Hand-over note: folding crop-spraying multirotor drone

I visited a contractor who sprays small and terraced fields that tractors can't reach. His crews of two drive from plot to plot with a pickup, and dealers in his region want the same machine. We expect to sell 500 a year, at a middle price.

What they need:
- It carries 40 L (40 kg) of mix and sprays up to 7 L/min. The pilot wants to change from fine to coarse drops in flight.
- Ready to fly with an empty tank, battery in, it weighs about 41 kg, so that two people can lift it.
- Folded, with whatever protects it on the road, it fits a space 1.15 m wide, 1.1 m long and 0.9 m high. Unfolded, it starts from a clear square of 3 x 3 m.
- Hovering with a full tank takes about 12.5 kW. One charge lasts a 12-minute sortie in which the tank is sprayed out.
- Batteries must suit the chargers he owns, which are for 18-cell lithium packs of 66.6 V nominal.
- For gusts on slopes, full thrust is at least 1.4 times the full weight.
- Sometimes it must land again with a full tank on rough ground. Allow 2 g.
- Unfolding, and changing tank or battery, is done by hand without tools, in gloves.
- It follows the ground, detects obstacles ahead and sends a live forward view. They also work at dusk and must see which way it points.
- It lives in drift, fertiliser and dust, and is wiped and rinsed every evening.

We are an ordinary maker of light machinery. Within reach are sheet metal, machining, tube and profile work, welding, casting, forging, composites, plastics and rubber moulding, printing, and catalogue suppliers of motors, electronics and fluid fittings.

# The design

**What the full tank does to the numbers**

I estimate 47 kg with battery and empty tank, so 87 kg full. Each of four rotors then lifts 87 × 9.81 / 4 = 213 N in hover. I size full thrust at 35 kg a rotor, 343 N, which is 140 / 87 = 1.6 times the weight. That thrust, a 2 g landing and the blades' own pull are the load cases.

**Four large rotors in a 3 m square**

Eight 0.84 m rotors would fit the square with about the same disc area and could survive a failed motor. They also double the arms, hinges, locks and drives to buy, unfold and inspect. I take four, though a failed rotor then brings the aircraft down; whether the buyer takes that risk is still to be asked. The crew must set a fence for each plot; the flight controller has yet to be set not to start without one, and to stop the aircraft at it. While it flies, nobody may stand in the plot or in a strip round it. The strip's width is still to be worked out, from how far a falling aircraft and a thrown blade can travel.

Diameter follows from power. Four 1.2 m discs cover 4.5 m², for which ideal hover takes 7.6 kW. At 70 % efficiency that is 10.8 kW at the shafts. With 0.9 m rotors the shafts alone would need 14.4 kW, over the limit. The axes stand 1,486 mm apart across and 1,526 mm along the aircraft, leaving 286 mm between discs at the closest.

**Arms that pass each other when folded**

Each arm is longer than half the body, so the two arms on a side overlap when folded. On upright pins they would meet. I lean each pin 19° from upright: over 135° of fold the front arm climbs and the rear arm drops, and where they cross one axis lies 166 mm above the other. Cradles hold them folded. The rear arms must unfold first, because their blades lie under the front locks.

The arm is a bought 50 x 46 mm carbon tube, bonded and pegged 82 mm deep in its socket. At the socket's mouth full thrust gives 343 N × 0.587 m = 201 N m, or 58 MPa.

**A lock that takes up its own wear**

An over-centre latch is quicker, but it needs resetting as the faces wear. I use a threaded sleeve, M56 x 2, with two wings for gloved hands. Its 8° cone draws the root's tongue and the socket's rib together, and six turns free the arm. I estimate 1 kN of grip from 6 N m by hand, against 0.9 kN of opening pull in hover and 1.6 kN at full thrust. Above its preload the sleeve still holds as a closed ring, but the joint may give a little. That working could unscrew it in flight, so a sprung catch must hold the wings wherever wear lets them stop. Its form is still to be worked out: it has to let go by a gloved hand, and leave the sleeve its 12 mm of travel. The hinge pin is a 10 mm shoulder screw.

**A frame of beams between two skins**

At a corner block full thrust makes 343 N × 0.764 m = 262 N m. Decks 68.5 mm apart turn this into 3.8 kN in each skin. Screws in clearance holes would slip and let the arm tilt, so 6 mm dowels take the shear. A welded frame would need straightening; this one is located by drilled parts. Beams and blocks are sawn extrusions, and the decks are 2.5 mm 5052 sheet, laser cut; the lower ones have bent flanges for the covers.

**Direct drive and the blade's pull**

Each outer-rotor motor needs 10.4 N m at 2,480 rpm in hover and 17 N m at 3,100 rpm. It is rated at 11 and peaks at 17, so hover has only 6 % in hand, on an estimated weight; its heat is to be tested on a hot day. A reducer would allow a smaller motor but adds wear and mass at the arm's end. Two 6002 bearings carry the shaft; the lower one takes the 343 N of thrust, far below its static rating of nearly 3 kN.

A blade pulls with about 7.3 kN at full speed. Its 8 mm bolt works in double shear: 7,300 / (2 × 50) = 73 MPa. Plain nylon round the bolt would creep, so a 5 mm 7075 tang with a bronze bush takes the pull. It passes it to ten moulded rivets of 5 mm: 7,300 / (20 × 19.6) = 19 MPa. Blades are moulded in glass-filled nylon in two shots, because a single 14 mm root would sink or void.

**Drops set by speed**

A pressure nozzle ties drop size to flow and needs a new tip for another range. A spinning disc sets drop size by its speed. One hangs under each rear motor. Bringing 4 L/min to its 46 mm rim at 10,000 rpm takes 0.067 kg/s × 1,047 rad/s × 0.046² = 0.15 N m; its motor is rated at 0.18. One 8 L/min diaphragm pump feeds both. The nozzle hangs on a flexible polyurethane rod and is swung 22° by hand for transport.

**Tank and battery that drop in**

The tank is rotationally moulded in HDPE, 3 mm thick. That suits a large hollow part at 500 a year, but asks for wide radii and can't give accurate threads, so turned collars are spin-welded on. The tank rests on pads and two spring latches hold it. The suction hose has a self-sealing coupling.

The pack has 18 cells of 30 Ah, 66.6 V and 2.0 kWh. It slides down two guides onto a blade connector and is latched in the same way. Peak current is about 420 A; the connector and management board are rated at 450 A. The copper bars, 14 x 6 mm, then carry 5 A/mm² between their screw holes. The ratings leave only 7 %, and a low pack draws more, so a current limit must be set.

**Leads and hoses across the folds**

Leads run inside beams and arms and cross each hinge in a sleeve between two bell-mouthed guides. Slack lies in waves in the tube. The hose stays out of that bore, so that a leak can't reach the leads there; it hangs in a loop round the pin's axis. Each motor controller has its own signal lead. Plus terminals are M5 and minus M6, so a plus lug won't go over a minus screw.

**Legs, eyes and lamps**

Each side stands on one bent 24 x 1.5 mm tube, with foam sleeves at its corners. Two crossbars join the sides; the front one carries an obstacle radar and a downward radar. A camera hangs under the nose. Each arm ends in a lamp, and another behind the nose window marks the front.

**What 500 a year pays for**

Covers, cradles, the legs' clamps and blades are injection moulded. Five small nylon brackets an aircraft are printed from powder, which saves their moulds. Stators, magnets, pump, fittings and most electronics are bought.

**Building and servicing it**

Side beams and corner blocks, with their roots, go on the lower decks by their dowels; the cross beams are screwed on. Legs, radars, electronics, pump and busbars follow, then the upper decks, cradles and covers. Tank and battery drop in, and the finished arms are pinned on last. An arm comes off with its lock and one pin, once its leads and any hose are freed. A blade's bolt goes in from below, so the propeller comes off first, with four screws. Blades are replaced in balanced pairs.

**Check against the brief**

The model that follows has none of this yet: the locks' catches, the blade trial, the lighter build and a larger tank. It isn't released before all four are done, the width of the strip round the plot is set and the points below are closed.

- Payload 40 kg: 140 kg of thrust for 87 kg, by calculation; to be tested. Tank volume, 40.1 L by estimate: moulding scatter can take more than the 0.1 L, so the tank must grow, then be tested by filling.
- Spray rate: the pump is rated at 8 L/min; flow through hoses and valves, and the drop range: to be tested.
- Mass about 41 kg: missed, at an estimated 47 kg. Aluminium decks and drives sized for a full tank add to it. The aircraft must lose 6 kg before release, at a cost to be worked out.
- Folded size: met, about 1,010 mm wide over the blade keepers, 980 long and 800 high, within 1,150 x 1,100 x 900.
- Start square: met, 2,686 x 2,726 mm of 3,000 x 3,000.
- Hover power: 190 A × 66.6 V = 12.7 kW, about the target; to be tested.
- Sortie: spraying 7 L/min, I estimate 1.4 of the 2.0 kWh in 12 minutes; to be tested. Sprayed evenly over the 12 minutes, the tank takes about 1.8 kWh, which leaves too little; the lighter build must mend that. Held full in hover, the pack would last only 9.5 minutes.
- Chargers: met for cell count and voltage, 18 cells and 66.6 V; the plug is to be tested on his chargers.
- Thrust reserve: 1.6 by calculation; to be tested.
- 2 g landing: I estimate 192 MPa in the leg plates, of about 240 allowed; one leg touching first is still to be worked out, and both drop tested.
- No tools: met for the battery's latches, and the tank's with its hose coupling; the plug of the tank's level switch isn't in the model yet, and must open by hand. Missed for the arms until the locks' catches are worked out to open by hand too. Work in gloves: to be tested.
- Ground following, obstacles, forward view and lamps: fitted; performance to be tested.
- Drift and rinsing: the covers only keep off splashes. What lies under them is sealed, potted, coated or greased, but the rotor motors are open to their cooling air; to be tested.
- Middle price: not costed.

Other weak spots: blade strength and flutter, which I expect only above 4,000 rpm, rest on sums. A thrown blade can kill, so samples must first be spun at 3,720 rpm behind a guard. That is 1.2 times full speed and 1.44 times the pull, 10.5 kN, and stays below the speed at which I expect flutter. Nylon rivets also creep and tire, so other samples must run for hours, warm and moist. The swung nozzle passes the leg by about 3 mm, too little beside a rod that bends, so its swing must change. In flight the battery board warns but doesn't cut the power; the charge at which the aircraft must land has to be set.

design.py (build123d, millimetres) builds the pieces and their assembly, and ends with product, the parts list, where each made piece names the folder of its shop programs. Its other words: bodies: what moves as one, the first standing still; joins: how the copies of a body hold; joints: a tree, each at 0 in the pose drawn; stops: copies that meet at the end of a range; cables: drawn only; order: each copy with the way it comes from, and how far; show: about six seconds of the product at work; yearly: how many are made in a year; spec: the ratings, loads, sizes and flows of such a product; drives: what moves each axis; tools: tool points with their payload; balances: it walks, flies, swims or balances. Part 1 of 5:

FILE: design.py
"""Folding 40 L crop-spraying quadcopter, folded for transport. The nose points to -y; the aircraft's left is +x."""

import functools
import math
from collections import defaultdict, namedtuple

from build123d import *


UP, DOWN = (0, 0, 1), (0, 0, -1)
ON_BASE = (Align.CENTER, Align.CENTER, Align.MIN)
UNDER_TOP = (Align.CENTER, Align.CENTER, Align.MAX)
SIDES = (1, -1)
PITCH = {3: 0.5, 4: 0.7, 5: 0.8, 6: 1.0, 8: 1.25}  # ISO metric coarse
CLEAR = {3: 3.4, 4: 4.5, 5: 5.5, 6: 6.6}
CLINCH = {3: (4.2, 6.3, 1.5), 4: (5.4, 7.9, 2)}  # self-clinching nuts: hole, body, height
LEAD_IN, WASHER_T = 0.5, 1.6
LIMITERS, LIMITER_HEAD = {4: (7, 9), 5: (8, 9.8)}, 1  # steel sleeves where a screw passes through nylon or carries a pivot: body, head
Drill = namedtuple("Drill", "at along d depth thread sink reamed", defaults=(0, 0, False))  # with a thread length, d is the thread's size
Lug = namedtuple("Lug", "square width palm reach barrel grams")  # a tubular cable lug: the lead's mm2, and its sizes from the middle of its hole
Plunger = namedtuple("Plunger", "d pitch thread pin travel flats hexagon knob height")  # a sprung pin in a threaded body


def sin(degrees):
    return math.sin(math.radians(degrees))


def cos(degrees):
    return math.cos(math.radians(degrees))


def tan(degrees):
    return math.tan(math.radians(degrees))


def four(x, y):
    return [(i * x, j * y) for i in SIDES for j in SIDES]


def paired(points):
    """Points and their mirror images across x = 0."""
    return [*points, *[(-x, *rest) for x, *rest in reversed(points) if x]]


# Centre frame
FRAME_Z, FRAME_H, DECK_T = 496, 66, 2.5
BEAM_LOW, BEAM_TOP = FRAME_Z - FRAME_H / 2, FRAME_Z + FRAME_H / 2
DECK_LOW, DECK_TOP = BEAM_LOW - DECK_T, BEAM_TOP + DECK_T
BEAM_W, BEAM_OUT, SIDE_BEAM_L, CROSS_BEAM_L = 25, 185, 352, 270
BEAM_WALL, BEAM_FLANGE = 1.6, 7
BEAM_X = BEAM_OUT - BEAM_W / 2
BEAM_SCREWS_Y, CROSS_SCREWS_X = (106, 134, 158, 168), (-120, -60, 60, 120)
FRONT_CROSS_Y, REAR_CROSS_Y = -216, 283
DECK_START, BAY_HALF, BAY_FRONT, BAY_REAR = 98, 134, -203, 268
FRONT_DECK_END, REAR_DECK_END = -270, 298
ROOT_Y, ARM_ANGLE = 205, 45  # where an arm's axis crosses the beam's outer face
BLOCK_L, BLOCK_HALF, BLOCK_TAIL = 50, 37, 45
BLOCK_THROAT, BLOCK_SEAT, BLOCK_HOLLOWS = 21, 4, [(26.5, 0, 25, 44), (-10, 29.5, 22, 8)]
BLOCK_SCREWS = [(x, y * 31) for x in (10, 40) for y in SIDES]
STUB_SCREW_X = 25
DOWEL_D, DOWEL_L, DOWEL_HOLE, BEAM_DOWEL_Y, BLOCK_DOWELS = 6, 10, 6.1, 143, [(25, y * 31) for y in SIDES]
DOWEL_SEAT = DOWEL_D - 0.02  # reamed with a stock undersize reamer, a press fit for the m6 dowel

# Arms: x runs along the arm from the hinge's joint face, y toward the pin
TUBE_D, TUBE_WALL, SEAT_D, CABLE_BORE = 50, 2, 50.2, 42
JOINT_AT, MOTOR_AT = 112, 677
PIN_OFFSET, PIN_D, PIN_LEAN, FOLD = 39, 10, 19, 135
ROOT_D, ROOT_L, ROOT_SEAT, ROOT_SCREW_X = 64, JOINT_AT - BLOCK_L, 12, -44
TONGUE_L, TONGUE_TAPER, GROOVES_X, SEAM_X, GROOVE, GROOVE_RUN_OUT = 73, (30, 14), (7, 14, 21), -38, (2, 0.6), 40
LUG_R, LUG_L, LUG_HALF, FORK_HALF, FORK_ROOT, FORK_BACK = 10, 20, 20, 30, 44, 25
BUSH_D, BUSH_L, BUSH_FLANGE, BUSH_LIP = 12, 12, 18, 1  # flanged composite bush 10 x 12 x 12
FORK_GAP, ROOT_FLAT = LUG_HALF + BUSH_LIP + 0.3, PIN_OFFSET - LUG_R - 0.5
SOCKET_D, SOCKET_L, SOCKET_SEAT, RIB_FOOT, RIB_SLOPE = 56, 90, 8, 44, 40
TONGUE_BORE = SOCKET_D + 1  # room for the tongue to spring under the lock
STUB_L, STUB_WALL = JOINT_AT - ROOT_SEAT - BLOCK_SEAT, 3
WEDGE_L, WEDGE_ANGLE, LOCK_PITCH = 10, 8, 2  # the lock sleeve's cone and its M56 x 2 thread
LOCK_TURNS, LOCK_OFF = 6, 8  # turns that free the tongue, and that take the sleeve off its thread
WEDGE_TIP = ROOT_D / 2 - WEDGE_L * tan(WEDGE_ANGLE)
LOCK_STEPS, LOCK_WING = [(72, 4), (65, 19), (60, 26)], (43, 9)  # diameter, and where it ends past the tongue's tip; the two wings' reach and width
LOCK_THREAD, LOCK_LIP, WIPER_CORD, WIPER_GROOVE = (2, 14), 19, 2, (53.2, 2.8)
LOCK_DEPTH, LOCK_RUN_OUT = 1.3, 1.5 * LOCK_PITCH  # the relief behind the socket's thread
LOCK_END = LOCK_STEPS[-1][1]
WIPER_Z = (LOCK_LIP + LOCK_END) / 2
TUBE_PEG_X, TUBE_PEG_ANGLE, TUBE_PEG_HOLE = 28, 90 - PIN_LEAN, 5.1
LEAD_BORE, LEAD_GUIDE_L, SLEEVE_OD = 24, 7, 15
WAVE_T = 0.5  # wave washers are drawn as flat rings
TUBE_PAST = 44
TUBE_L = MOTOR_AT + TUBE_PAST - SOCKET_SEAT

# Drive: the origin is where the rotor's axis meets the arm's
CLAMP_L, CLAMP_D, CLAMP_TOP, CLAMP_FLAT, EAR_HALF, EAR_LOW, SLIT = 76, 58, 29, 28, 7, -43, 2
EAR_SCREWS_X, EAR_SCREW_Z, PEG_SCREWS_X, PEG_HOLE = (-28, -10, 10, 28), -36, (-24, 0, 24), 4.3
CLAMP_SCREWS = four(22, 22)
SADDLE_X, SADDLE_L, SADDLE_D, SADDLE_BORE = -142, 30, 56, TUBE_D + 0.4
PLATE_T, PLATE_R, PLATE_HALF, PLATE_END, PLATE_BORE = 5, 52, 30, -190, 46
PLATE_TOP = CLAMP_TOP + PLATE_T
BASE_SCREWS, BASE_FLANGE_T, BASE_FOOT_W, LEAD_WAY = four(24, 37), 7, 18, 20
STATOR_D, STATOR_BORE, STATOR_YOKE, STATOR_Z, STATOR_H, STATOR_SLOTS, COIL_END = 111, 72, 4, 46, 28, 36, 3.5
SHAFT_D, BEARING_D, BEARING_W, BEARING_RING, BALL_TRACK, BEARINGS_Z = 15, 32, 9, 20.4, (21.8, 2), (42, 64)  # sealed ball bearing 6002, clearance C3
PRELOAD_D, PRELOAD_BORE, PRELOAD_T, PRELOAD_H = 31.6, 26.4, 0.4, 1.6  # wave spring under the upper bearing
SPACER_D, SPACER_BORE, SPACER_L = 19, 15.2, BEARINGS_Z[1] - BEARINGS_Z[0] - BEARING_W
CLIP_GROOVE, CLIP_T, CLIP_EDGE = (33.7, 1.3), 1.2, 2.7  # DIN 472 circlip under the lower bearing
BASE_TOP = BEARINGS_Z[1] + BEARING_W
BELL_D, BELL_BORE, BELL_LOW, MAGNETS, AIR_GAP = 122, 118, 44, 42, 0.5
CAP_Z, CAP_T, CAP_SPIGOT, VANE_H, VANES, SPOKES, CAP_HUB = 80, 4, 4, 4.5, 12, 6, 44
CAP_TOP = CAP_Z + CAP_T + VANE_H
COLLAR_D, COLLAR_T, PILOT_D, COVER_T = 21, 3, 12, 1.5
HUB_Z = CAP_TOP + COVER_T
HUB_T, HUB_GAP, HUB_W, HUB_PLATE_T, HUB_SCREWS, HUB_HOLLOW = 5, 16, 36, 4, four(11.5, 11.5), (22, 14)
PIVOT_R, PIVOT_D, SHIM_T, BLADE_BUSH = 40, 8, 0.75, 12
PIVOTS = [(k * PIVOT_R, 0) for k in SIDES]
BLADE_ROOT_R, BLADE_ROOT_T, BLADE_FOLD = 19, 14, 90
BLADE_Z = HUB_Z + HUB_T + SHIM_T + BLADE_ROOT_T / 2
BLADE_ROWS = [  # station from the pivot, chord, thickness, thickness of the edges, pitch
    (20, 2 * BLADE_ROOT_R + 0.6, BLADE_ROOT_T, BLADE_ROOT_T, 0), (46, 40, 13, 10, 0), (75, 52, 11.5, 2.4, 11), (115, 71, 11, 1.2, 17), (165, 82, 10.5, 1.2, 16),
    (235, 82, 9.5, 1.1, 13), (310, 74, 8, 1, 11), (390, 63, 6.4, 1, 9), (470, 50, 4.6, 1, 8), (520, 39, 3.4, 1, 7), (546, 27, 2.7, 1, 6), (560, 12, 2, 1, 6)]
SPAR_R, SPAR_T = 15, 7  # the first shot of a blade
TANG_R, TANG_L, TANG_T, RIVET_D, RIVET_HEAD, RIVETS = 13.5, BLADE_ROWS[1][0], 5, 5, 6, [(x, k * 6.5) for x in range(13, 42, 7) for k in SIDES]
PIP_D, PIPS_X, GATE_PAD = 3.6, range(120, 461, 68), (2.4, 1, 3)
SPAR_ROWS = [  # at the blade's stations: the shares of its chord that the spar lies between, thickness, thickness of the edges
    (0.1, 0.9, SPAR_T, SPAR_T), (0.08, 0.92, 6.2, 6.2), (0.06, 0.83, 5, 1.5), (0.05, 0.72, 4.8, 1.5), (0.05, 0.68, 4.4, 1.5), (0.05, 0.64, 3.6, 1.5), (0.07, 0.58, 2.6, 1.5),
    (0.12, 0.5, 2, 1.5), (0.18, 0.38, 1.6, 1.5)]
AEROFOIL = [(0, 0), (0.04, 0.5), (0.12, 0.84), (0.26, 1), (0.5, 0.74), (0.7, 0.4), (0.87, 0.15), (1, 0)]  # share of the chord, share of the thickness
ESC_X, ESC_L, ESC_W, ESC_H, ESC_WALL, ESC_FIN = -127, 122, 58, 31, 2, 3
ESC_SCREWS, ESC_BOARD_SCREWS, ESC_PORT = four(56, 24), four(36, 18), (-177, 14, 28)
LAMP_D, LAMP_FLANGE, LAMP_SPIGOT, LENS_WALL, LAMP_BOARD_D, LAMP_SCREW = 53, 5, 26, 2, 38, 14
LENS_SKIRT, LENS_DOME, LENS_LUG = 17, (36, 32), (14, 38, 10)  # the dome's diameter and top; the lug's width, reach and height
BOARD_T = 1.6
KEEPER_X, KEEPER_T, KEEPER_SQUEEZE, KEEPER_LIP, HOSE_CLIPS_X = {-1: 350, 1: 215}, 25, 1, 20, (140, 300, 470)
KEEPER = [(-64, -52), (-130, 50), (-149, 106), (-134, 127), (36, 127), (42, 110), (26, 109), (24, 114), (-127, 114), (-137, 103), (-133, 89), (-100, 70),
          (-20, 76), (20, 86), (24, 98), (44, 97), (58, 40), (36, 24), (16, KEEPER_LIP), (0, KEEPER_LIP), (0, -KEEPER_LIP), (17, -KEEPER_LIP), (20, -26), (12, -40)]

# Nozzles: the origin is the fork's pivot, z up along the atomiser's axis, x outward
NOZZLE_PIVOT, NOZZLE_SWING = (EAR_SCREWS_X[2], 0, EAR_SCREW_Z), 22  # swung out past the leg for transport, upright in flight
FORK_T, FORK_DROP, FORK_ENDS, FORK_EYE, FORK_LEAD_HOLE = 2, 24, (-24, 38), 7.5, 7
FORK_IN = EAR_HALF + WAVE_T
ROD_X, ROD_L, ROD_RAKE, ROD_D, ROD_BORE, ROD_CAP, ROD_FOOT_T = 14, 100, 12, (26, 44), (11, 37), (48, 36, 5), 5  # top, foot
ROD_BOLTS, ROD_SCREWS = paired([(18, 0)]), four(18, 18)
SPINNER_HEAD, SPINNER_D, SPINNER_L, SPINNER_RIBS, SHROUD_D, SHROUD_H = (58, 14), 39, 66, 4, 90, 11
VALVE_PORT, VALVE_BOSS, FEED_R, FEED_D, SPINNER_LEAD = Vector(-40, 0, 0), (19, 20), 14, 4.5, 13
DISC_D, DISC_T, DISC_VANES, DISC_VANE, DISC_HUB, SPINDLE_D = 92, 2.5, 24, (12, 1.6, 3.5), (11, 9), 5
DISC_Z = -SPINNER_L - SHROUD_H - 1 - DISC_VANE[2] - DISC_T

# Cradles
CRADLE_Y, CRADLE_W, CRADLE_FOOT, CRADLE_WALL, CRADLE_CELL, CRADLE_SCREWS = 134, 24, (44, 4), 3, 30, four(17, 29)
JAW_R, JAW_OUT, JAW_REACH, JAW_TILT, JAW_LIPS, LINER_W = 30, 42, 24, 14, 48.4, 15  # the mouth looks the way that the arm swings

# Landing gear
LEG_D, LEG_WALL, LEG_TOP, SKID_X, SKID_CORNER, SKID_BEND, SLEEVE_D = 24, 1.5, (157, 190), 296, 420, 68, 38
SKID_Z = SLEEVE_D / 2
SLEEVE_RUN, RING_Y, RING_D, RING_L = 10, 260, 32, 20
LEG_SOCKET_D, LEG_SLEEVE_D, LEG_SOCKET_L, LEG_SEAT, LEG_BOLT = 36, 31, 72, 28, 56
LEG_SCREWS = [(-6, 0), (10, 9), (10, -9)]
CROSSBAR_Z, CROSSBAR_D, CROSSBAR_WALL, CROSSBAR_SHORT, TEE_WALL, TEE_L, TEE_REACH, TEE_BOLT = 263, 18, 1.5, 19, 3, 36, 52, 38
LEG_PLATE_T, LEG_PLATE = 5, [(135, 173), (164, 151), (183, 151), (222.5, 190.5), (170, 243), (135, 207)]
WHIP_AT, WHIP_D, WHIP_STUD, WHIP_KNUCKLE, WHIP_L, WHIP_RAKE = (201, 201), (11, 7), 4.5, 30, 125, 8  # the antennas under the front corners
LEG_START = Vector(*LEG_TOP, DECK_LOW - LEG_PLATE_T)
LEG_RUN = Vector(SKID_X, SKID_CORNER, SKID_Z) - LEG_START
LEG_WAY = LEG_RUN.normalized()
LEG_SPLAY = math.degrees(math.acos(-LEG_WAY.Z))  # from upright
LEG_TURN = math.degrees(math.acos(-LEG_WAY.Y))  # the bend from leg to skid
TEE_ANGLE = math.degrees(math.acos(LEG_WAY.X))
TEE_AT = LEG_START + LEG_RUN * ((CROSSBAR_Z - LEG_START.Z) / LEG_RUN.Z)
CROSSBAR_L = 2 * (TEE_AT.X - CROSSBAR_SHORT)

# Covers
COVER_WALL, COVER_DRAFT, COVER_LOW, COVER_SCREW_Z = 2.5, 2, 474, 486
CANOPY_PLAN, CANOPY_R = [(188, -202), (177, -328), (118, -418)], 14
CANOPY_ROOF = [(185, -202, 567), (61, -202, 606), (175, -325, 558)]
CANOPY_SLOPE, RIDGE_SLOPE = [(-418, 543), (-330, 596)], [(-424, 566), (-312, 634)]
RIDGE_HALF, RIDGE_FRONT, RIDGE_TOP, RIDGE_R, BLEND_R = 61, -430, 634, 18, 13
WINDOW_HALF, WINDOW_TOP, CHIN = 42, 556, (112, 142, 490)
TAIL_PLAN, TAIL_CORNERS, TAIL_TOP, TAIL_R, TAIL_NOTCH = [(140, 272), (176, 294), (152, 448)], (30, 30, 70), 584, 24, (46, 305)
FLANGE_R, FLANGE_H, CHIN_Y, CHIN_HALF, HEADLAMP_HOLES = 2.5, 36, -412, 109, paired([(57, 484), (100, 484)])
BEZEL_W, BEZEL_Z, BEZEL_T, BEZEL_SCREWS, PANE, PANE_Z = 81, (466, 555), 12, [(28, 484), (-28, 484)], (60, 46, 2), 525

# Tank
TANK_WALL, TANK_FRONT, TANK_REAR, TANK_R, TANK_BLEND, TANK_HALF = 3, -199, 140, 16, 4, 131
PAD, PADS_Y, BUMPER, BUMPER_X = (26, 24, 8), (-171, -112, 112), (40, 40, 6), 90
TANK_SEAT, TANK_WAIST = DECK_TOP + PAD[2], 420
TANK_PROFILE = [(TANK_HALF, TANK_WAIST - 20), (TANK_HALF, TANK_SEAT, 8), (208, TANK_SEAT, 20), (207, 612, 40), (172, 655, 40), (70, 644, 60), (-40, 645, 60), (-110, 657, 60),
                (-172, 651, 36), (-206, 598, 50), (-208, TANK_SEAT, 20), (-TANK_HALF, TANK_SEAT, 8), (-TANK_HALF, TANK_WAIST - 20)]  # x, z, corner radius
TANK_LOW, KEEL_HALF, KEEL_DROP, FLOOR_FALL = 232, 40, 10, 10  # the floor is a shallow V that falls to the outlet
CHANNEL_R, CHANNEL_DEPTH, CHANNEL_TOP = 110, 12, 410
BEVEL_FROM, BEVEL_ANGLE, BEVEL_TOP, BEVEL_R, BEVEL_BLEND, CHANNEL_BLEND = 64, 41, 476, 60, 12, 6  # the lower body's rear corners are cut away in front of the battery
POCKET, POCKET_Z = (28, 22, 11), 574  # for the latches
STOP_W, STOP_L, STOP_FOOT = 24, 35, 6
NECK_Y, NECK_TOP, NECK_TILT, NECK_D, NECK_L, FILLER_D, FILLER_COLLAR = -60, (192, 691), 33, 116, 77, 86, 28
BOSS_X, BOSS_D, BOSS_TOP = -92, 64, 668
SUMP_Y, SUMP_D, OUTLET_D, OUTLET_COLLAR = 86, 66, 44, 22
FILLER_RINGS, FILLER_RING_T, FILLER_CROWN = [(65.5, -16), (64, -6)], 2.6, (74, 5)  # the lower ring's radius and underside, the upper one's radius and top; the crown's diameter and rise
FILLER_LUGS, FILLER_LUG, FILLER_LUG_TOP, LUG_WALL = 6, (21, 25), 9, 2.5  # radial length and width
LID_H, LID_T, GASKET_T, GASKET_SET, VENT_D = 30, 3, 3, 2, 6
NECK_PITCH, NECK_STARTS, THREAD_DEPTH, THREAD_TIP, THREAD_ANGLE = 4, 3, 2, 1.6, 30  # trapezoidal thread of the caps
THREAD_PLAY, THREAD_LIFT, THREAD_RELIEF, COLLAR_SPIGOT = 0.2, 0.15, 9, 6
NECK_LEAD = NECK_PITCH * NECK_STARTS
CAP_PHASE = NECK_PITCH / 2 - GASKET_SET + THREAD_LIFT  # the gasket lifts a cap against the flanks

# Latches of the tank and the battery
LATCH, LATCH_NUT, LATCH_PLAY = Plunger(12, 1.5, 12, 6, 8, 14, 5, 22, 15), (15, 3), 0.5

# Battery
PACK_Y, PACK_W, PACK_D, PACK_LOW, PACK_SEAT, PACK_WALL, PACK_RIB = 207, 260, 118, 300, 575, 2.8, 2
PACK_PLATE_T, BASE_H, PACK_SCREWS, PACK_RIBS, TRACK, PACK_FEET, FOOT = 2, 16, four(124, 51), 11, (51.2, 3), four(106, 44), (20, 4)
PORT_W, MARGIN_SCREWS_Z = 11, (350, 435)
SEAL_T, SEAL_SET, SEAL_SPACER = 3, 2, 8  # the gaskets, free and squeezed, and the spacers that they are squeezed to
HEAD_W, HEAD_H, HEAD_WALL, HEAD_FLOOR, HEAD_NOTCH, HEAD_LEDGE = 284, 36, 3, 4, (9, 18), 12
HANDLE, HANDLE_BAR, HANDLE_GRIP, TROUGH = (154, 24, 45), 14, 11, (118, 24, 17)  # with the trough under it, it opens 118 x 51
CELLS, CELL, CELL_TAB, CELL_PAD, END_PAD, BOARD_LIFT = 18, (12.8, 104, 236), (2, 26, 15), 3, (84, 160, 12), 10
MANAGER, MANAGER_LUG, MANAGER_SCREWS = (228, 100, 2), 92, [(x, k * 46.5) for x in (-106, 0, 106) for k in SIDES]
PLUG, PLUG_SCREW_X, NOSE_HALF = (64, 22, 22), 26, 40
GUIDE, GUIDE_SCREWS, GUIDE_PLAY, GUIDE_POST = (28, 50), [(18, k * 12) for k in SIDES], 0.6, (16, 26)
GUIDE_WALL, GUIDE_RIB, GUIDE_DRAFT = 3, 2, 0.6
GUIDE_X = PACK_W / 2 - TRACK[1] + GUIDE_PLAY

# Under the nose
RACK_HALF, RACK_Y, RACK_DROP, RACK_POSTS = 146, (-230, -334), 20, paired([(138, -240), (138, -312)])
RACK_TOP = DECK_LOW - RACK_DROP
BUFFER = 15
PUMP_X, PUMP_Z, PUMP_D, PUMP_FRONT, PUMP_HEAD, PORT_Y, PORT_RISE = -95, 384, 54, -339, (60, 44), -252, 6
PUMP_FEET = [(x * 36, y) for x in SIDES for y in (-284, -324)]
G14, G14_PITCH, G14_CORE, G14_L = 13.16, 1.337, 11.8, 7  # G1/4 ports
SUCTION_D, DELIVERY_D, ELBOW_X = 12, 8, -212
METER, METER_TOP, SPLITTER_Y = (36, 26, 50), 364, 40
CAMERA_D, CAMERA_W, CAMERA_LENS, CAMERA_Y, CAMERA_Z, BRACKET_T = 23, 32, (15, 17), -378, 431, 2  # the lens: diameter, reach
CAMERA_FOOT, CAMERA_STEM, CAMERA_HUB, CAMERA_BACK, YOKE_T, YOKE_EYE = (22, 36, 9), (12, 6), (21, 14), 30, 3, 18  # the hub's diameter and length
RADAR_PLATE, RADAR_Y, RADAR_LOW, RADAR_SHELF = (104, 76), -316, 210, 76
RADAR, RADAR_Z, RADAR_CORNER = (62, 20, 68), 248, 6
RADAR_SCREWS = [(x, RADAR_Z + z) for x, z in four(37, 8) + four(37, 29)]
HANGER_X, HANGER_W, HANGER_SCREWS_Z = 47, 12, (224, 268)
TERRAIN, TERRAIN_Y = (62, 56, 16), -274

# In the nose and the tail
CONTROLLER, CONTROLLER_Y, CONTROLLER_FEET = (70, 110, 30), -334, four(42, 42)
CONTROLLER_SOCKETS = [((x, CONTROLLER[1] / 2, z), (0, 1, 0)) for z in (7, 19) for x in (-24, -8, 8, 24)]
CONVERTER, CONVERTER_AT, CONVERTER_SCREWS = (52, 84, 28), (102, -294), four(18, 34)
CONVERTER_SOCKETS = [((x, y, CONVERTER[2]), UP) for x, y in [*[(x, y) for x in (11, -11) for y in (24, 6, -12)], (11, -30)]]
HUB_BOARD, HUB_BOARD_AT, HUB_BOARD_SCREWS, HUB_BOARD_LIFT = (56, 88), (-104, -286), four(23.5, 39.5), 10
HUB_SOCKETS = [(12, 29), (-10, 29), (12, -30), (-12, -30), (12, -18), (-12, -18)]  # supply, controller, camera, lamp, meter, radars
SHELF, SHELF_Y, SHELF_POSTS, SHELF_LIFT = (140, 140), -312, four(62, 60), 60
MODULE, MODULES_AT, ANTENNA_D, ANTENNA_Y = (44, 56, 16), [(30, -338), (-30, -338)], 56, -275
MAST_H, MAST_POSTS, GROUND_D = 80, [(35 * sin(a), -35 * cos(a)) for a in (0, 120, 240)], 84
MODULE_SOCKETS, SOCKET_PROUD = [((x, MODULE[1] / 2, 8), (0, 1, 0)) for x in (12, 0, -12)], 6  # every socket has 40 mm free for its plug
BUSBAR, BUSBAR_GAP, TERMINALS_X = (112, 14, 6), 8, range(15, 106, 15)
POLES = {1: ("plus", 5), -1: ("minus", 6)}  # by side: the bar and its screws. A plus lug doesn't go over a minus screw, and no terminal is spare
TERMINAL_LEADS = (8, 8, 5.5, 5.5, 5.5, 5.5, 3)  # outward: battery twice, the other side's arms, this side's arms, converter
LUGS = {8: Lug(16, 12, 2.4, 25, 9, 7), 5.5: Lug(6, 11, 1.6, 21, 7, 3.5), 3: Lug(1.5, 10, 0.8, 17, 4.6, 1)}  # by the lead's diameter
CONE_WASHERS = {5: (5.3, 11, 1.2), 6: (6.4, 14, 1.5)}  # DIN 6796, drawn flat as when tight
TRAY_Y, TRAY_WALL, TRAY_FLOOR, TRAY_H, TRAY_SCREWS, TRAY_EAR, COMB_Y, COMB_T, LEAD_SQUEEZE = 392, 2, 4.5, 22, paired([(124, 0)]), 13, -31, 3.5, 0.4
FUSE, FUSE_AT, FUSE_SCREWS = (12, 26, 24), (TERMINALS_X[-1], 338), paired([(11, 0)])


def facing(at, z_dir, x_dir=None):
    return Location(Plane(origin=at, z_dir=z_dir, x_dir=x_dir))


def spot(place, x=0, y=0, z=0):
    return (place * Pos(x, y, z)).position


def way(place, direction):
    return spot(place, *direction) - place.position


def drilled(holes):
    """Takes drilled, tapped and countersunk holes out of the part that is being built."""
    tools = []
    for h in holes:
        r = (h.d - PITCH[h.d] if h.thread else h.d) / 2
        side = [(r, h.depth), (0, h.depth + r * tan(31))]
        if h.thread:
            side = [(h.d / 2, h.thread), (r, h.thread), *side] if h.thread < h.depth else [(h.d / 2, h.depth), (0, h.depth)]
        mouth = [(h.sink / 2, 0), (h.d / 2, (h.sink - h.d) / 2)] if h.sink else [(h.d / 2, 0)]
        outline = Wire.make_polygon([(x, 0, z) for x, z in [(0, 0), *mouth, *side]])
        tools.append(Solid.revolve(Face(outline), 360, Axis.Z).moved(facing(h.at, h.along)))
    add(tools, mode=Mode.SUBTRACT)


def turned(*outline):
    """A solid of revolution about z, from (radius, height) corners."""
    return Solid.revolve(Face(Wire.make_polygon([(r, 0, z) for r, z in outline])), 360, Axis.Z)


def rod(start, end, d):
    start, end = Vector(start), Vector(end)
    return Solid.make_cylinder(d / 2, (end - start).length, Plane(origin=start, z_dir=end - start))


def seat_bore(mouth, along, d, depth):
    """A flat-bottomed bore with its lead-in."""
    return turned((0, 0), (d / 2 + LEAD_IN, 0), (d / 2, LEAD_IN), (d / 2, depth), (0, depth)).moved(facing(mouth, along))


def drafted_pin(at, low, high, d):
    """It is d across at the height low, and widens toward high."""
    return facing((*at, low), UP if high > low else DOWN) * Solid.make_cone(d / 2, d / 2 + abs(high - low) * tan(0.6), abs(high - low))


def rounded(corners, radius=0):
    """A face through (x, y) or (x, y, radius) corners."""
    face = Face(Wire.make_polygon([c[:2] for c in corners]))
    for c in corners:
        if r := c[2] if len(c) > 2 else radius:
            face = face.fillet_2d(r, [face.vertices().sort_by_distance(c[:2])[0]])
    return face if face.normal_at().Z > 0 else -face


def arm_root(side, end):
    """Where an arm leaves the frame: x along the arm, z up. end: -1 at the front, 1 at the rear."""
    return facing((side * BEAM_OUT, end * ROOT_Y, FRAME_Z), UP, (side * cos(ARM_ANGLE), end * sin(ARM_ANGLE), 0))


def block_place(side, end):
    """The same, turned so that y points to the side that the arm folds to."""
    return arm_root(side, end) * Rot(0 if side != end else 180, 0, 0)


def hinge_place(side, end):
    return block_place(side, end) * Pos(JOINT_AT, 0, 0) * Rot(side * PIN_LEAN, 0, 0)


def folded_place(side, end):
    return hinge_place(side, end) * Pos(0, PIN_OFFSET, 0) * Rot(0, 0, FOLD) * Pos(0, -PIN_OFFSET, 0)


def drive_place(side, end):
    return folded_place(side, end) * hinge_place(side, end).inverse() * arm_root(side, end) * Pos(JOINT_AT + MOTOR_AT, 0, 0)


def nozzle_place(side):
    return drive_place(side, 1) * Pos(NOZZLE_PIVOT) * Rot(0, -NOZZLE_SWING, 0)


def spinner_place(side):
    return nozzle_place(side) * Pos(ROD_X, side * ROD_RAKE, -FORK_DROP - ROD_L)


def jaw_centre():
    """Where a folded front arm crosses its cradle: out from the beam's face and up from its middle."""
    arm = folded_place(1, -1)
    along = way(arm, (1, 0, 0))
    p = arm.position + along * ((CRADLE_Y - arm.position.Y) / along.Y)
    return p.X - BEAM_OUT, p.Z - FRAME_Z


JAW = jaw_centre()
JAW_PLACE = Pos(*JAW, 0) * Rot(0, 0, JAW_TILT)


# ---------------------------------------------------------------- centre frame

def beam_section():
    with BuildSketch() as section:
        RectangleRounded(BEAM_W, FRAME_H, 1)
        RectangleRounded(BEAM_W - 2 * BEAM_WALL, FRAME_H - 2 * BEAM_FLANGE, 4, mode=Mode.SUBTRACT)
    return section.sketch


def flange_holes(stations):
    return [Drill((s, 0, k * FRAME_H / 2), (0, 0, -k), 5, BEAM_FLANGE + 3, BEAM_FLANGE + 3) for s in stations for k in SIDES]


def dowel_holes(points):
    """In the top and the underside. The dowels place the decks and take their shear, 4 kN at each face of a corner block."""
    return [Drill((x, y, k * FRAME_H / 2), (0, 0, -k), DOWEL_SEAT, DOWEL_L - 1, reamed=True) for x, y in points for k in SIDES]


BEAM_DOWELS = [(k * BEAM_DOWEL_Y, 0) for k in SIDES]
SIDE_BEAM_HOLES = [*flange_holes([k * y for y in BEAM_SCREWS_Y for k in SIDES]), *dowel_holes(BEAM_DOWELS),
                   *[Drill((k * CRADLE_Y + y, -BEAM_W / 2, z), (0, 1, 0), 4, 13, 10) for k in SIDES for y, z in CRADLE_SCREWS],
                   *[Drill((k * SPLITTER_Y, 0, -FRAME_H / 2), UP, 4, BEAM_FLANGE + 3, BEAM_FLANGE + 3) for k in SIDES]]
CROSS_BEAM_HOLES = flange_holes(CROSS_SCREWS_X)


def make_side_beam():
    with BuildPart() as beam:
        extrude(Plane.YZ * beam_section(), SIDE_BEAM_L / 2, both=True)
        drilled(SIDE_BEAM_HOLES)
    return beam.part


def make_cross_beam():
    with BuildPart() as beam:
        extrude(Plane.YZ * beam_section(), CROSS_BEAM_L / 2, both=True)
        drilled(CROSS_BEAM_HOLES)
    return beam.part


BLOCK_HOLES = [*[Drill((x, y, k * FRAME_H / 2), (0, 0, -k), 5, 14, 11) for x, y in BLOCK_SCREWS for k in SIDES], *dowel_holes(BLOCK_DOWELS)]
BLOCK_CROSS_HOLE = Drill((STUB_SCREW_X, -BLOCK_HALF, 0), (0, 1, 0), CLEAR[5], 14)


def block_outline():
    tail = BLOCK_TAIL * cos(ARM_ANGLE)  # the tail lies against the side beam
    with BuildSketch() as section:
        add(rounded([(0, -BLOCK_HALF, 2), (BLOCK_L, -BLOCK_HALF, 2), (BLOCK_L, BLOCK_HALF, 2), (BLOCK_HALF - 2 * tail, BLOCK_HALF, 2), (-tail, tail, 1),
                     (-BLOCK_THROAT - 1, BLOCK_THROAT + 1, 2), (0, BLOCK_THROAT + 1, 0.5)]))
        for x, y, length, width in BLOCK_HOLLOWS:
            with Locations((x, y)):
                RectangleRounded(length, width, 3, mode=Mode.SUBTRACT)
    return section.sketch


def make_corner_block():
    with BuildPart() as block:
        extrude(block_outline(), FRAME_H / 2, both=True)
        add([seat_bore((BLOCK_L, 0, 0), (-1, 0, 0), SEAT_D, BLOCK_L - BLOCK_SEAT), rod((0, 0, 0), (BLOCK_SEAT, 0, 0), CABLE_BORE)], mode=Mode.SUBTRACT)
        drilled([*BLOCK_HOLES, BLOCK_CROSS_HOLE])
    return block.part


def on_blocks(points, end, sides=SIDES):
    return [tuple(spot(block_place(side, end), x, y))[:2] for side in sides for x, y in points]


def beam_screws(end):
    return paired([(BEAM_X, end * y) for y in BEAM_SCREWS_Y])


def cross_screws(end):
    return [(x, REAR_CROSS_Y if end > 0 else FRONT_CROSS_Y) for x in CROSS_SCREWS_X]


def deck_screws(end):
    """Where a pair of decks is screwed to the beams and the corner blocks."""
    return [*on_blocks(BLOCK_SCREWS, end), *beam_screws(end), *cross_screws(end)]


def deck_dowels(end, top=DECK_T):
    return [Drill((x, y, top), DOWN, DOWEL_HOLE, DECK_T + 1) for x, y in [*on_blocks(BLOCK_DOWELS, end), *paired([(BEAM_X, end * BEAM_DOWEL_Y)])]]


def deck_corners(end, beyond):
    """A deck's outline: round the bay, along the beam, round the corner block, then on as given."""
    block = [spot(block_place(1, end), BLOCK_L, k * BLOCK_HALF) for k in SIDES]
    shoulder = end * (abs(block[0].Y) - block[0].X + BEAM_OUT)
    bay = (BAY_HALF, BAY_REAR, 3) if end > 0 else (BAY_HALF, BAY_FRONT, 14)
    half = [bay, (BAY_HALF, end * DECK_START, 4), (BEAM_OUT, end * DECK_START, 4),
            (BEAM_OUT, end * (ROOT_Y - BLOCK_TAIL), 0),
            (BEAM_OUT + ROOT_Y - BLOCK_TAIL - abs(shoulder), end * (ROOT_Y - BLOCK_TAIL), 2),
            *[(p.X, p.Y, 2) for p in block], *beyond]
    return paired(half)


# start to end: where the bend begins; the flange rises on the right of that way
Flange = namedtuple("Flange", "start end angle height corner", defaults=(0,))


def skirt_flange(a, b, first, last, inset, angle=90 + COVER_DRAFT):
    """A flange of a lower deck behind the cover's wall from a to b."""
    a, b = Vector(*a), Vector(*b)
    along = (b - a).normalized()
    inward = Vector(-along.Y, along.X) * (COVER_WALL + inset + DECK_T + FLANGE_R)
    return Flange(a + along * first + inward, a + along * last + inward, angle, FLANGE_H)


def both_sides(flange):
    return [flange, flange._replace(start=Vector(-flange.end.X, flange.end.Y), end=Vector(-flange.start.X, flange.start.Y))]


def flange_place(flange):
    """On the flange's outer face, at the middle of its length and the height of the cover's screws: x along it, z outward."""
    along = (flange.end - flange.start).normalized()
    out = Vector(along.Y, -along.X)
    normal = out * sin(flange.angle) - Vector(UP) * cos(flange.angle)
    rise = out * cos(flange.angle) + Vector(UP) * sin(flange.angle)
    root = (flange.start + flange.end) / 2 + Vector(0, 0, BEAM_LOW + FLANGE_R) + normal * (FLANGE_R + DECK_T)
    return facing(root + rise * ((COVER_SCREW_Z - root.Z) / rise.Z), normal, along)


def bent_flange(flange, z, t, r):
    """The bend and the flange that rise from the edge of a sheet whose underside lies at z."""
    along = flange.end - flange.start
    with BuildSketch() as section:
        with Locations((0, r + t)):
            Circle(r + t)
            Circle(r, mode=Mode.SUBTRACT)
            Polygon((0, 0), *[(4 * (r + t) * sin(a), -4 * (r + t) * cos(a)) for a in (0, flange.angle / 2, flange.angle)], align=None, mode=Mode.INTERSECT)
        with Locations(Pos(0, r + t) * Rot(0, 0, flange.angle) * Pos(0, -r - t)):
            Rectangle(flange.height - r - t, t, align=Align.MIN)
    plane = Plane(origin=flange.start + Vector(0, 0, z), x_dir=(along.Y, -along.X, 0), z_dir=-along)
    bent = Solid.extrude((plane * section.sketch).face(), along)
    return bent.fillet(flange.corner, bent.edges().group_by(Axis.Z)[-1].sort_by(SortBy.LENGTH)[:2]) if flange.corner else bent


SKIRT_GAP = (BEAM_LOW + FLANGE_R - COVER_LOW) * tan(COVER_DRAFT)  # the cover leans in, and so touches the flange
CANOPY_TABS = both_sides(skirt_flange(CANOPY_PLAN[1], CANOPY_PLAN[0], 12, 50, SKIRT_GAP))
CHEEKS = both_sides(skirt_flange(CANOPY_PLAN[2], CANOPY_PLAN[1], 9, 92, 1.5, 90))
CHIN_FLANGE = Flange(Vector(-CHIN_HALF, CHIN_Y + DECK_T + FLANGE_R), Vector(CHIN_HALF, CHIN_Y + DECK_T + FLANGE_R), 90, FLANGE_H)
FRONT_FLANGES = [*CANOPY_TABS, *CHEEKS, CHIN_FLANGE]
TAIL_TABS = both_sides(skirt_flange(TAIL_PLAN[1], TAIL_PLAN[2], 24, 76, SKIRT_GAP))
COVER_SCREWS_X = (-11, 11)
CAMERA_SCREWS = [(0, CAMERA_Y + y) for y in (4, 16)]
NOSE_PORTS, NOSE_PORT_D = [(14, -252), (-13, -252), (-62, -391), *paired([(158, -270)])], 20  # cable ways


def leg_socket_place(side, end):
    """On the leg plate's underside: z along the leg, upward; x in the upright plane through the leg."""
    down = Vector(side * LEG_WAY.X, end * LEG_WAY.Y, LEG_WAY.Z)
    return facing((side * LEG_TOP[0], end * LEG_TOP[1], LEG_START.Z), -down, Vector(UP) - down * down.Z)


LEG_FACE = Rot(0, LEG_SPLAY, 0)  # the socket's slanted face


def leg_screws(end, sides=SIDES):
    return [tuple(spot(leg_socket_place(side, end) * LEG_FACE, x, y))[:2] for side in sides for x, y in LEG_SCREWS]


def plate_screws(side, end):
    """The deck's screws that also tie a leg plate to the side beam and the corner block."""
    return [*[(side * BEAM_X, end * y) for y in BEAM_SCREWS_Y[2:]], *on_blocks(BLOCK_SCREWS[:2], end, [side])]


def tab_holes(tabs):
    return [Drill(spot(flange_place(f), x), way(flange_place(f), DOWN), CLINCH[4][0], DECK_T + 1) for f in tabs for x in COVER_SCREWS_X]


def shifted(points, at):
    return [(at[0] + x, at[1] + y) for x, y in points]


def deck(end, beyond, holes=()):
    """The flat part of a deck. holes: (points, screw size)."""
    with BuildSketch() as flat:
        add(rounded(deck_corners(end, beyond)))
        for points, size in [(deck_screws(end), 5), *holes]:
            with Locations(*points):
                Circle(CLEAR[size] / 2, mode=Mode.SUBTRACT)
    return flat.sketch


def ends(*points):
    return [(p.X, p.Y, 0) for p in points]


def front_lower_flat():
    tab, cheek = CANOPY_TABS[0], CHEEKS[0]
    holes = [(leg_screws(-1), 5), (RACK_POSTS, 4), (shifted(CONTROLLER_FEET, (0, CONTROLLER_Y)), 4), (shifted(SHELF_POSTS, (0, SHELF_Y)), 4),
             (shifted(CONVERTER_SCREWS, CONVERTER_AT), 3), (shifted(HUB_BOARD_SCREWS, HUB_BOARD_AT), 3), (CAMERA_SCREWS, 3)]
    beyond = [(tab.end.X, FRONT_DECK_END, 0), *ends(tab.end, tab.start, cheek.end, cheek.start, CHIN_FLANGE.end)]
    with BuildSketch() as flat:
        add(deck(-1, beyond, holes))
        with Locations(*NOSE_PORTS):
            Circle(NOSE_PORT_D / 2, mode=Mode.SUBTRACT)
    return flat.sketch


FRONT_LOWER_HOLES = [*tab_holes(CANOPY_TABS), *deck_dowels(-1, BEAM_LOW)]
CHIN_HOLES = [Drill((x, CHIN_Y, z), (0, 1, 0), CLEAR[4], DECK_T + 1) for x, z in (*BEZEL_SCREWS, *HEADLAMP_HOLES)]


def make_front_lower_deck():
    with BuildPart() as plate:
        extrude(Plane.XY.offset(DECK_LOW) * front_lower_flat(), DECK_T)
        add([bent_flange(f, DECK_LOW, DECK_T, FLANGE_R) for f in FRONT_FLANGES])
        drilled([*FRONT_LOWER_HOLES, *CHIN_HOLES])
    return plate.part


def rear_lower_flat():
    tab = TAIL_TABS[0]
    holes = [(leg_screws(1), 5), (shifted(TRAY_SCREWS, (0, TRAY_Y)), 4), (shifted(FUSE_SCREWS, FUSE_AT), 3)]
    beyond = [(tab.start.X, TAIL_PLAN[1][1], 0), *ends(tab.start, tab.end), (TAIL_PLAN[2][0] - 4, TAIL_PLAN[2][1] - 4, TAIL_CORNERS[2] - 4)]
    return deck(1, beyond, holes)


REAR_LOWER_HOLES = [*tab_holes(TAIL_TABS), *deck_dowels(1, BEAM_LOW)]


def make_rear_lower_deck():
    with BuildPart() as plate:
        extrude(Plane.XY.offset(DECK_LOW) * rear_lower_flat(), DECK_T)
        add([bent_flange(f, DECK_LOW, DECK_T, FLANGE_R) for f in TAIL_TABS])
        drilled(REAR_LOWER_HOLES)
    return plate.part


def make_front_upper_deck():
    with BuildPart() as plate:
        extrude(deck(-1, [(BEAM_OUT, FRONT_DECK_END, 4), (BAY_HALF, FRONT_DECK_END, 4), (BAY_HALF - 30, FRONT_CROSS_Y - 16, 10)]), DECK_T)
        drilled(deck_dowels(-1))
    return plate.part


GUIDE_DECK_SCREWS = paired(shifted(GUIDE_SCREWS, (GUIDE_X, PACK_Y)))
SOCKET_SCREWS = [(k * (PLUG[0] / 2 + 6), REAR_CROSS_Y) for k in SIDES]
SOCKET_HOLES = [Drill((x, 0, FRAME_H / 2), DOWN, 4, BEAM_FLANGE + 3, BEAM_FLANGE + 3) for x, _ in SOCKET_SCREWS]
CROSS_BEAM_HOLES += SOCKET_HOLES


def make_rear_upper_deck():
    with BuildPart() as plate:
        extrude(deck(1, [(TAIL_PLAN[1][0], REAR_DECK_END, 4)], [(GUIDE_DECK_SCREWS, 4), (SOCKET_SCREWS, 4)]), DECK_T)
        drilled(deck_dowels(1))
    return plate.part


# ---------------------------------------------------------------- arm hinge

def radial(x, angle, radius):
    return (x, radius * cos(angle), radius * sin(angle)), (0, -cos(angle), -sin(angle))


STUB_HOLES = [Drill(*radial(x, a, TUBE_D / 2), 5, STUB_WALL + 3, STUB_WALL + 3) for x, angles in
              ((ROOT_SCREW_X, (0, 180)), (STUB_SCREW_X - JOINT_AT, (180 - PIN_LEAN, 180 + PIN_LEAN))) for a in angles]  # the pair sets the lean of a left or right hinge


def make_root_stub():
    with BuildPart() as stub:
        with BuildSketch(Plane.YZ.offset(-ROOT_SEAT)):
            Circle(TUBE_D / 2)
            Circle(TUBE_D / 2 - STUB_WALL, mode=Mode.SUBTRACT)
        extrude(amount=-STUB_L)
        drilled(STUB_HOLES)
    return stub.part


def root_section(fins=True):
    """The extrusion that the fixed half is cut from: a ring with two fins."""
    with BuildSketch() as section:
        Circle(ROOT_D / 2)
        with Locations((ROOT_FLAT, 0)):  # room for the socket's lug
            Rectangle(LUG_R, 2 * FORK_GAP, align=(Align.MIN, Align.CENTER), mode=Mode.SUBTRACT)
        if fins:
            with Locations(*[((PIN_OFFSET + LUG_R) / 2, k * (FORK_GAP + FORK_HALF) / 2) for k in SIDES]):
                Rectangle(PIN_OFFSET + LUG_R, FORK_HALF - FORK_GAP)
        Circle(CABLE_BORE / 2, mode=Mode.SUBTRACT)
    return section.sketch


def root_outline():
    top, r = PIN_OFFSET + LUG_R, ROOT_D / 2
    return rounded([(-ROOT_L, -r - 1), (TONGUE_L, -r - 1), (TONGUE_L, -TONGUE_TAPER[1], 4), (TONGUE_TAPER[0], 0, 20), (0, 0, 6), (0, PIN_OFFSET - LUG_R),
                    (LUG_R, PIN_OFFSET - LUG_R, 6), (LUG_R, top, LUG_R - 0.5), (-LUG_R, top, LUG_R), (-FORK_ROOT, FORK_BACK, 8), (-ROOT_L, FORK_BACK)])


ROOT_HOLES = [Drill(*radial(ROOT_SCREW_X, a, r), CLEAR[5], 8) for a, r in ((0, ROOT_FLAT), (180, ROOT_D / 2))]


def wedge_outline():
    """The cone on the tongue's tip and on the socket's rib, as (radius, x)."""
    return [(WEDGE_TIP, TONGUE_L), (ROOT_D / 2, TONGUE_L - WEDGE_L)]

def make_hinge_root():
    """The thrust's moment, 250 N m at most, pulls on the fork's eyes with 5 kN. Its part about the pin, with the rotor's torque, pulls a front
    joint open with 0.9 kN at the lock in hover and 1.6 kN at most. The lock sleeve wedges the tongue down, and carries that pull as a closed ring."""
    with BuildPart() as root:
        extrude(Plane.YZ.offset(-ROOT_L) * root_section(), ROOT_L + TONGUE_L)
        extrude(root_outline(), ROOT_D, both=True, mode=Mode.INTERSECT)
        extrude(Plane.YZ * root_section(fins=False), -ROOT_L)
        add([rod((0, 0, 0), (TONGUE_L, 0, 0), TONGUE_BORE), seat_bore((-ROOT_L, 0, 0), (1, 0, 0), SEAT_D, ROOT_L - ROOT_SEAT)], mode=Mode.SUBTRACT)
        for x in GROOVES_X:
            with BuildSketch(Plane.YZ.offset(x)):
                Circle(ROOT_D / 2 + 0.1)
                Circle(ROOT_D / 2 - GROOVE[1], mode=Mode.SUBTRACT)
            extrude(amount=GROOVE[0], mode=Mode.SUBTRACT)
        with BuildSketch(Plane.YZ.offset(SEAM_X)):
            Circle(ROOT_D / 2 + 0.1)
            Circle(ROOT_D / 2 - GROOVE[1], mode=Mode.SUBTRACT)
            Rectangle(ROOT_D, 2 * ROOT_D, align=(Align.MIN, Align.CENTER), mode=Mode.SUBTRACT)
            with GridLocations(1, ROOT_D - 2 * GROOVE[1] + GROOVE_RUN_OUT, 1, 2):
                Circle(GROOVE_RUN_OUT / 2)
        extrude(amount=GROOVE[0], mode=Mode.SUBTRACT)
        add(Rot(0, 90, 0) * turned(*wedge_outline(), (ROOT_D, TONGUE_L - WEDGE_L), (ROOT_D, TONGUE_L)), mode=Mode.SUBTRACT)
        with Locations((0, PIN_OFFSET)):
            Hole(PIN_D / 2)
        drilled(ROOT_HOLES)
    return root.part


def socket_section():
    with BuildSketch() as section:
        Circle(SOCKET_D / 2)
        Rectangle(PIN_OFFSET + LUG_R, 2 * LUG_HALF, align=(Align.MIN, Align.CENTER))
        Circle(CABLE_BORE / 2, mode=Mode.SUBTRACT)
    return section.sketch


def barrel_outline():
    """As (radius, x), from the tube's end: the thread, its relief, the cone, then the rib that rises to the lug."""
    r = SOCKET_D / 2
    return [(r - LOCK_DEPTH, SOCKET_L), (r, SOCKET_L - LOCK_DEPTH), (r, TONGUE_L + LOCK_RUN_OUT), (r - LOCK_DEPTH, TONGUE_L + LOCK_RUN_OUT),
            (r - LOCK_DEPTH, TONGUE_L), *wedge_outline(), (ROOT_D / 2, RIB_FOOT), (ROOT_D / 2 + (RIB_FOOT - LUG_L) * tan(RIB_SLOPE), LUG_L)]


def socket_outline():
    r, top = SOCKET_D / 2 + 1, PIN_OFFSET + LUG_R
    with BuildSketch() as side:
        Polygon((0, -r), (SOCKET_L, -r), (SOCKET_L, top - 9), (RIB_FOOT - 12, top - 9), (0, top), align=None)
        with Locations((0, PIN_OFFSET)):
            Circle(LUG_R)
        with Locations((0, PIN_OFFSET - LUG_R + 0.6)):
            Rectangle(LUG_R, LUG_R, align=Align.MAX, mode=Mode.SUBTRACT)
    return side.sketch


TUBE_PEGS = [Drill(*radial(TUBE_PEG_X, k * TUBE_PEG_ANGLE, SOCKET_D / 2), 5, 6, 6) for k in SIDES]  # they clock the bonded tube, and hold it if the bond fails


def make_hinge_socket():
    with BuildPart() as socket:
        extrude(Plane.YZ.offset(-LUG_R) * socket_section(), LUG_R + SOCKET_L)
        extrude(socket_outline(), SOCKET_D, both=True, mode=Mode.INTERSECT)
        add(Rot(0, 90, 0) * turned(*barrel_outline(), (ROOT_D, LUG_L), (ROOT_D, SOCKET_L)), mode=Mode.SUBTRACT)
        add([seat_bore((SOCKET_L, 0, 0), (-1, 0, 0), SEAT_D, SOCKET_L - SOCKET_SEAT), rod((0, 0, 0), (SOCKET_L, 0, 0), CABLE_BORE),
             *[seat_bore((0, PIN_OFFSET, k * LUG_HALF), (0, 0, -k), BUSH_D, LUG_HALF) for k in SIDES]], mode=Mode.SUBTRACT)
        drilled(TUBE_PEGS)
    return socket.part


def lock_section(bore):
    """The extrusion that the lock sleeve is cut from: a ring with two wings for the thumbs."""
    with BuildSketch() as section:
        Circle(LOCK_STEPS[0][0] / 2)
        RectangleRounded(2 * LOCK_WING[0], LOCK_WING[1], 3)
        Circle(bore / 2, mode=Mode.SUBTRACT)
    return section.sketch


def lock_outline():
    """From the tail to the wings."""
    (band, first), (barrel, second), (tail, end) = [(d / 2, z) for d, z in LOCK_STEPS]
    return [(tail - 1, end), (tail, end - 1), (tail, second + 2), (barrel, second), (barrel, first + 4), (band, first + 1), (LOCK_WING[0] + 1, first - 2)]


def lock_bore(thread_d):
    """From the mouth: the cone, then the thread, at that diameter."""
    floor = LOCK_THREAD[0] - 1
    return [(ROOT_D / 2 + LEAD_IN, -WEDGE_L), (ROOT_D / 2 - LEAD_IN * tan(WEDGE_ANGLE), LEAD_IN - WEDGE_L), (WEDGE_TIP - floor * tan(WEDGE_ANGLE), floor),
            (SOCKET_D / 2, floor), (thread_d / 2, LOCK_THREAD[0]), (thread_d / 2, LOCK_THREAD[1])]


LOCK_RELIEF, LOCK_LIP_D = SOCKET_D + 0.6, TUBE_D + 0.6


def make_lock_sleeve():
    """Screwed home, its cone draws the root's tongue and the socket's rib together: 6 N m at the wings gives about 1 kN, and wear is taken up by turning on.
    Cone and thread lock themselves, and an O-ring in the tail drags on the tube and keeps spray out. z = 0 is the tongue's tip."""
    with BuildPart() as sleeve:
        extrude(Plane.XY.offset(-WEDGE_L) * lock_section(LOCK_LIP_D), WEDGE_L + LOCK_END)
        add([turned(*lock_outline(), (LOCK_WING[0] + 1, LOCK_END)),
             turned((0, -WEDGE_L), *lock_bore(SOCKET_D), (LOCK_RELIEF / 2, LOCK_THREAD[1]), (LOCK_RELIEF / 2, LOCK_LIP), (0, LOCK_LIP))], mode=Mode.SUBTRACT)
        with Locations((0, 0, WIPER_Z)):
            Cylinder(WIPER_GROOVE[0] / 2, WIPER_GROOVE[1], mode=Mode.SUBTRACT)
    return sleeve.part


def make_lead_guide():
    """A bell-mouthed bush behind each face of the joint; it keeps the sleeved leads clear of the faces as these shut."""
    r, bore, wall, back = CABLE_BORE / 2 - 0.1, LEAD_BORE / 2, 2, -LEAD_GUIDE_L
    lean = LEAD_GUIDE_L * tan(1)
    with BuildPart() as guide:
        with BuildSketch(Plane.XZ):
            add(rounded([(bore + lean, 0, 4), (r - lean, 0, 0.5), (r, back), (r - wall, back), (r - wall - lean, -wall, 1), (bore + wall + lean, -wall, 1.8), (bore + wall, back),
                         (bore, back)]))
        revolve()
    return guide.part


def cradle_outline():
    jaw = [(*tuple(spot(JAW_PLACE, x, y))[:2], r) for x, y, r in ((-8, -JAW_OUT, 10), (JAW_REACH, 1 - JAW_OUT, 4), (JAW_REACH, JAW_OUT - 1, 4), (-14, JAW_OUT + 3, 24))]
    with BuildSketch() as side:
        add(rounded([(0, -FRAME_H / 2), (14, -FRAME_H / 2, 6), *jaw, (14, FRAME_H / 2, 6), (0, FRAME_H / 2)]))
        with Locations(JAW_PLACE * Pos(JAW_REACH, 0)):
            SlotCenterToCenter(2 * JAW_REACH, 2 * JAW_R, mode=Mode.SUBTRACT)
    return side.sketch


def cradle_pockets():
    with BuildSketch() as cells:
        add(cradle_outline())
        offset(amount=-CRADLE_WALL)
        Rectangle(2 * (CRADLE_FOOT[1] + 0.5), 3 * FRAME_H, mode=Mode.SUBTRACT)
        with Locations((2 * CRADLE_CELL + CRADLE_WALL, 1.5 * CRADLE_CELL + 1)):  # a lattice of crossed ribs
            with GridLocations(CRADLE_CELL, 1, 3, 1):
                Rectangle(2.4, 300, mode=Mode.SUBTRACT)
            with GridLocations(1, CRADLE_CELL, 1, 4):
                Rectangle(120, 2.4, mode=Mode.SUBTRACT)
    return [f for f in cells.faces() if f.area > 30]


def cradle_pins():
    return [rod((0, z, y), (CRADLE_FOOT[1], z, y), CLEAR[4]) for y, z in CRADLE_SCREWS]


def make_cradle():
    """x runs out from the beam's face, y toward the jaw; moulded across z, with a slide for the foot."""
    with BuildPart() as cradle:
        extrude(cradle_outline(), CRADLE_W / 2, both=True, taper=0.6)
        with BuildSketch():
            Rectangle(CRADLE_FOOT[1], FRAME_H + 4, align=(Align.MIN, Align.CENTER))
        extrude(amount=CRADLE_FOOT[0] / 2, both=True, taper=0.55)
        Box(1, FRAME_H, CRADLE_FOOT[0] - 2, align=(Align.MIN, Align.CENTER, Align.CENTER))  # the seat, flat
        for k in SIDES:
            for cell in cradle_pockets():
                extrude(Pos(0, 0, k * CRADLE_W / 2) * cell, (CRADLE_W - CRADLE_WALL) / 2, dir=(0, 0, -k), taper=0.6, mode=Mode.SUBTRACT)
        add(cradle_pins(), mode=Mode.SUBTRACT)
    return cradle.part


def make_jaw_liner():
    with BuildPart() as liner:
        with BuildSketch():
            with Locations((JAW_R, 0)):
                SlotCenterToCenter(2 * JAW_R, 2 * JAW_R)
            with Locations((JAW_REACH - 2, 0)):
                Rectangle(3 * JAW_R, 3 * JAW_R, align=(Align.MIN, Align.CENTER), mode=Mode.SUBTRACT)
            Circle(TUBE_D / 2 + 0.5, mode=Mode.SUBTRACT)
            lip = JAW_LIPS / 2
            Polygon((0, -lip), (12, -lip), (JAW_REACH, -lip - 3), (JAW_REACH, lip + 3), (12, lip), (0, lip), align=None, mode=Mode.SUBTRACT)  # lips that the tube presses past
        extrude(amount=LINER_W / 2, both=True)
    return liner.part


# ---------------------------------------------------------------- drive

def clamp_section(d=CLAMP_D, ears=True):
    with BuildSketch() as section:
        Circle(d / 2)
        add(rounded([(CLAMP_FLAT - 2, 8), (CLAMP_FLAT, CLAMP_TOP, 1), (-CLAMP_FLAT, CLAMP_TOP, 1), (2 - CLAMP_FLAT, 8)]))
        RectangleRounded(2 * PEG_Y, 14, 1)  # pads for the peg screws
        if ears:
            add(rounded([(EAR_HALF, 0), (EAR_HALF, EAR_LOW, 1), (-EAR_HALF, EAR_LOW, 1), (-EAR_HALF, 0)]))
        Circle((TUBE_D if ears else SADDLE_BORE) / 2, mode=Mode.SUBTRACT)
    return section.sketch


PEG_Y = CLAMP_D / 2 + 1
CLAMP_HOLES = [*[Drill((x, y, CLAMP_TOP), DOWN, 5, 12, 9) for x, y in CLAMP_SCREWS],
               *[Drill((x, -EAR_HALF, EAR_SCREW_Z), (0, 1, 0), CLEAR[4], 2 * EAR_HALF + 1) for x in EAR_SCREWS_X],
               *[Drill((x, k * PEG_Y, 0), (0, -k, 0), 4, 8, 8) for x in PEG_SCREWS_X for k in SIDES]]
SADDLE_HOLES = [*[Drill((0, k * CLAMP_SCREWS[0][1], CLAMP_TOP), DOWN, 5, 11, 8.5) for k in SIDES], *[Drill((0, k * PEG_Y, 0), (0, -k, 0), 4, 8, 8) for k in SIDES]]


def make_motor_clamp():
    with BuildPart() as clamp:
        extrude(Plane.YZ * clamp_section(), CLAMP_L / 2, both=True)
        Box(CLAMP_L, SLIT, -EAR_LOW, align=UNDER_TOP, mode=Mode.SUBTRACT)
        drilled(CLAMP_HOLES)
    return clamp.part


def make_saddle():
    with BuildPart() as saddle:
        extrude(Plane.YZ * clamp_section(SADDLE_D, False), SADDLE_L / 2, both=True)
        drilled(SADDLE_HOLES)
    return saddle.part


PLATE_SCREWS = [*CLAMP_SCREWS, *[(SADDLE_X, k * CLAMP_SCREWS[0][1]) for k in SIDES]]
PLATE_HOLES = [*[Drill((x, y, PLATE_T), DOWN, CLEAR[5], PLATE_T + 1, sink=11.2) for x, y in PLATE_SCREWS],
               *[Drill((x, y, PLATE_T), DOWN, 3, PLATE_T + 2, PLATE_T + 2) for x, y in shifted([*ESC_SCREWS, *ESC_BOARD_SCREWS], (ESC_X, 0))]]


def make_drive_plate():
    with BuildPart() as plate:
        with BuildSketch():
            Circle(PLATE_R)
            with Locations((PLATE_END / 2, 0)):
                RectangleRounded(-PLATE_END, 2 * PLATE_HALF, 6)
            Circle(PLATE_BORE / 2, mode=Mode.SUBTRACT)
            with Locations((ESC_PORT[0], 0)):
                RectangleRounded(*ESC_PORT[1:], 5, mode=Mode.SUBTRACT)
            with Locations(*BASE_SCREWS):
                Circle(CLEAR[5] / 2, mode=Mode.SUBTRACT)
        extrude(amount=PLATE_T)
        drilled(PLATE_HOLES)
    return plate.part
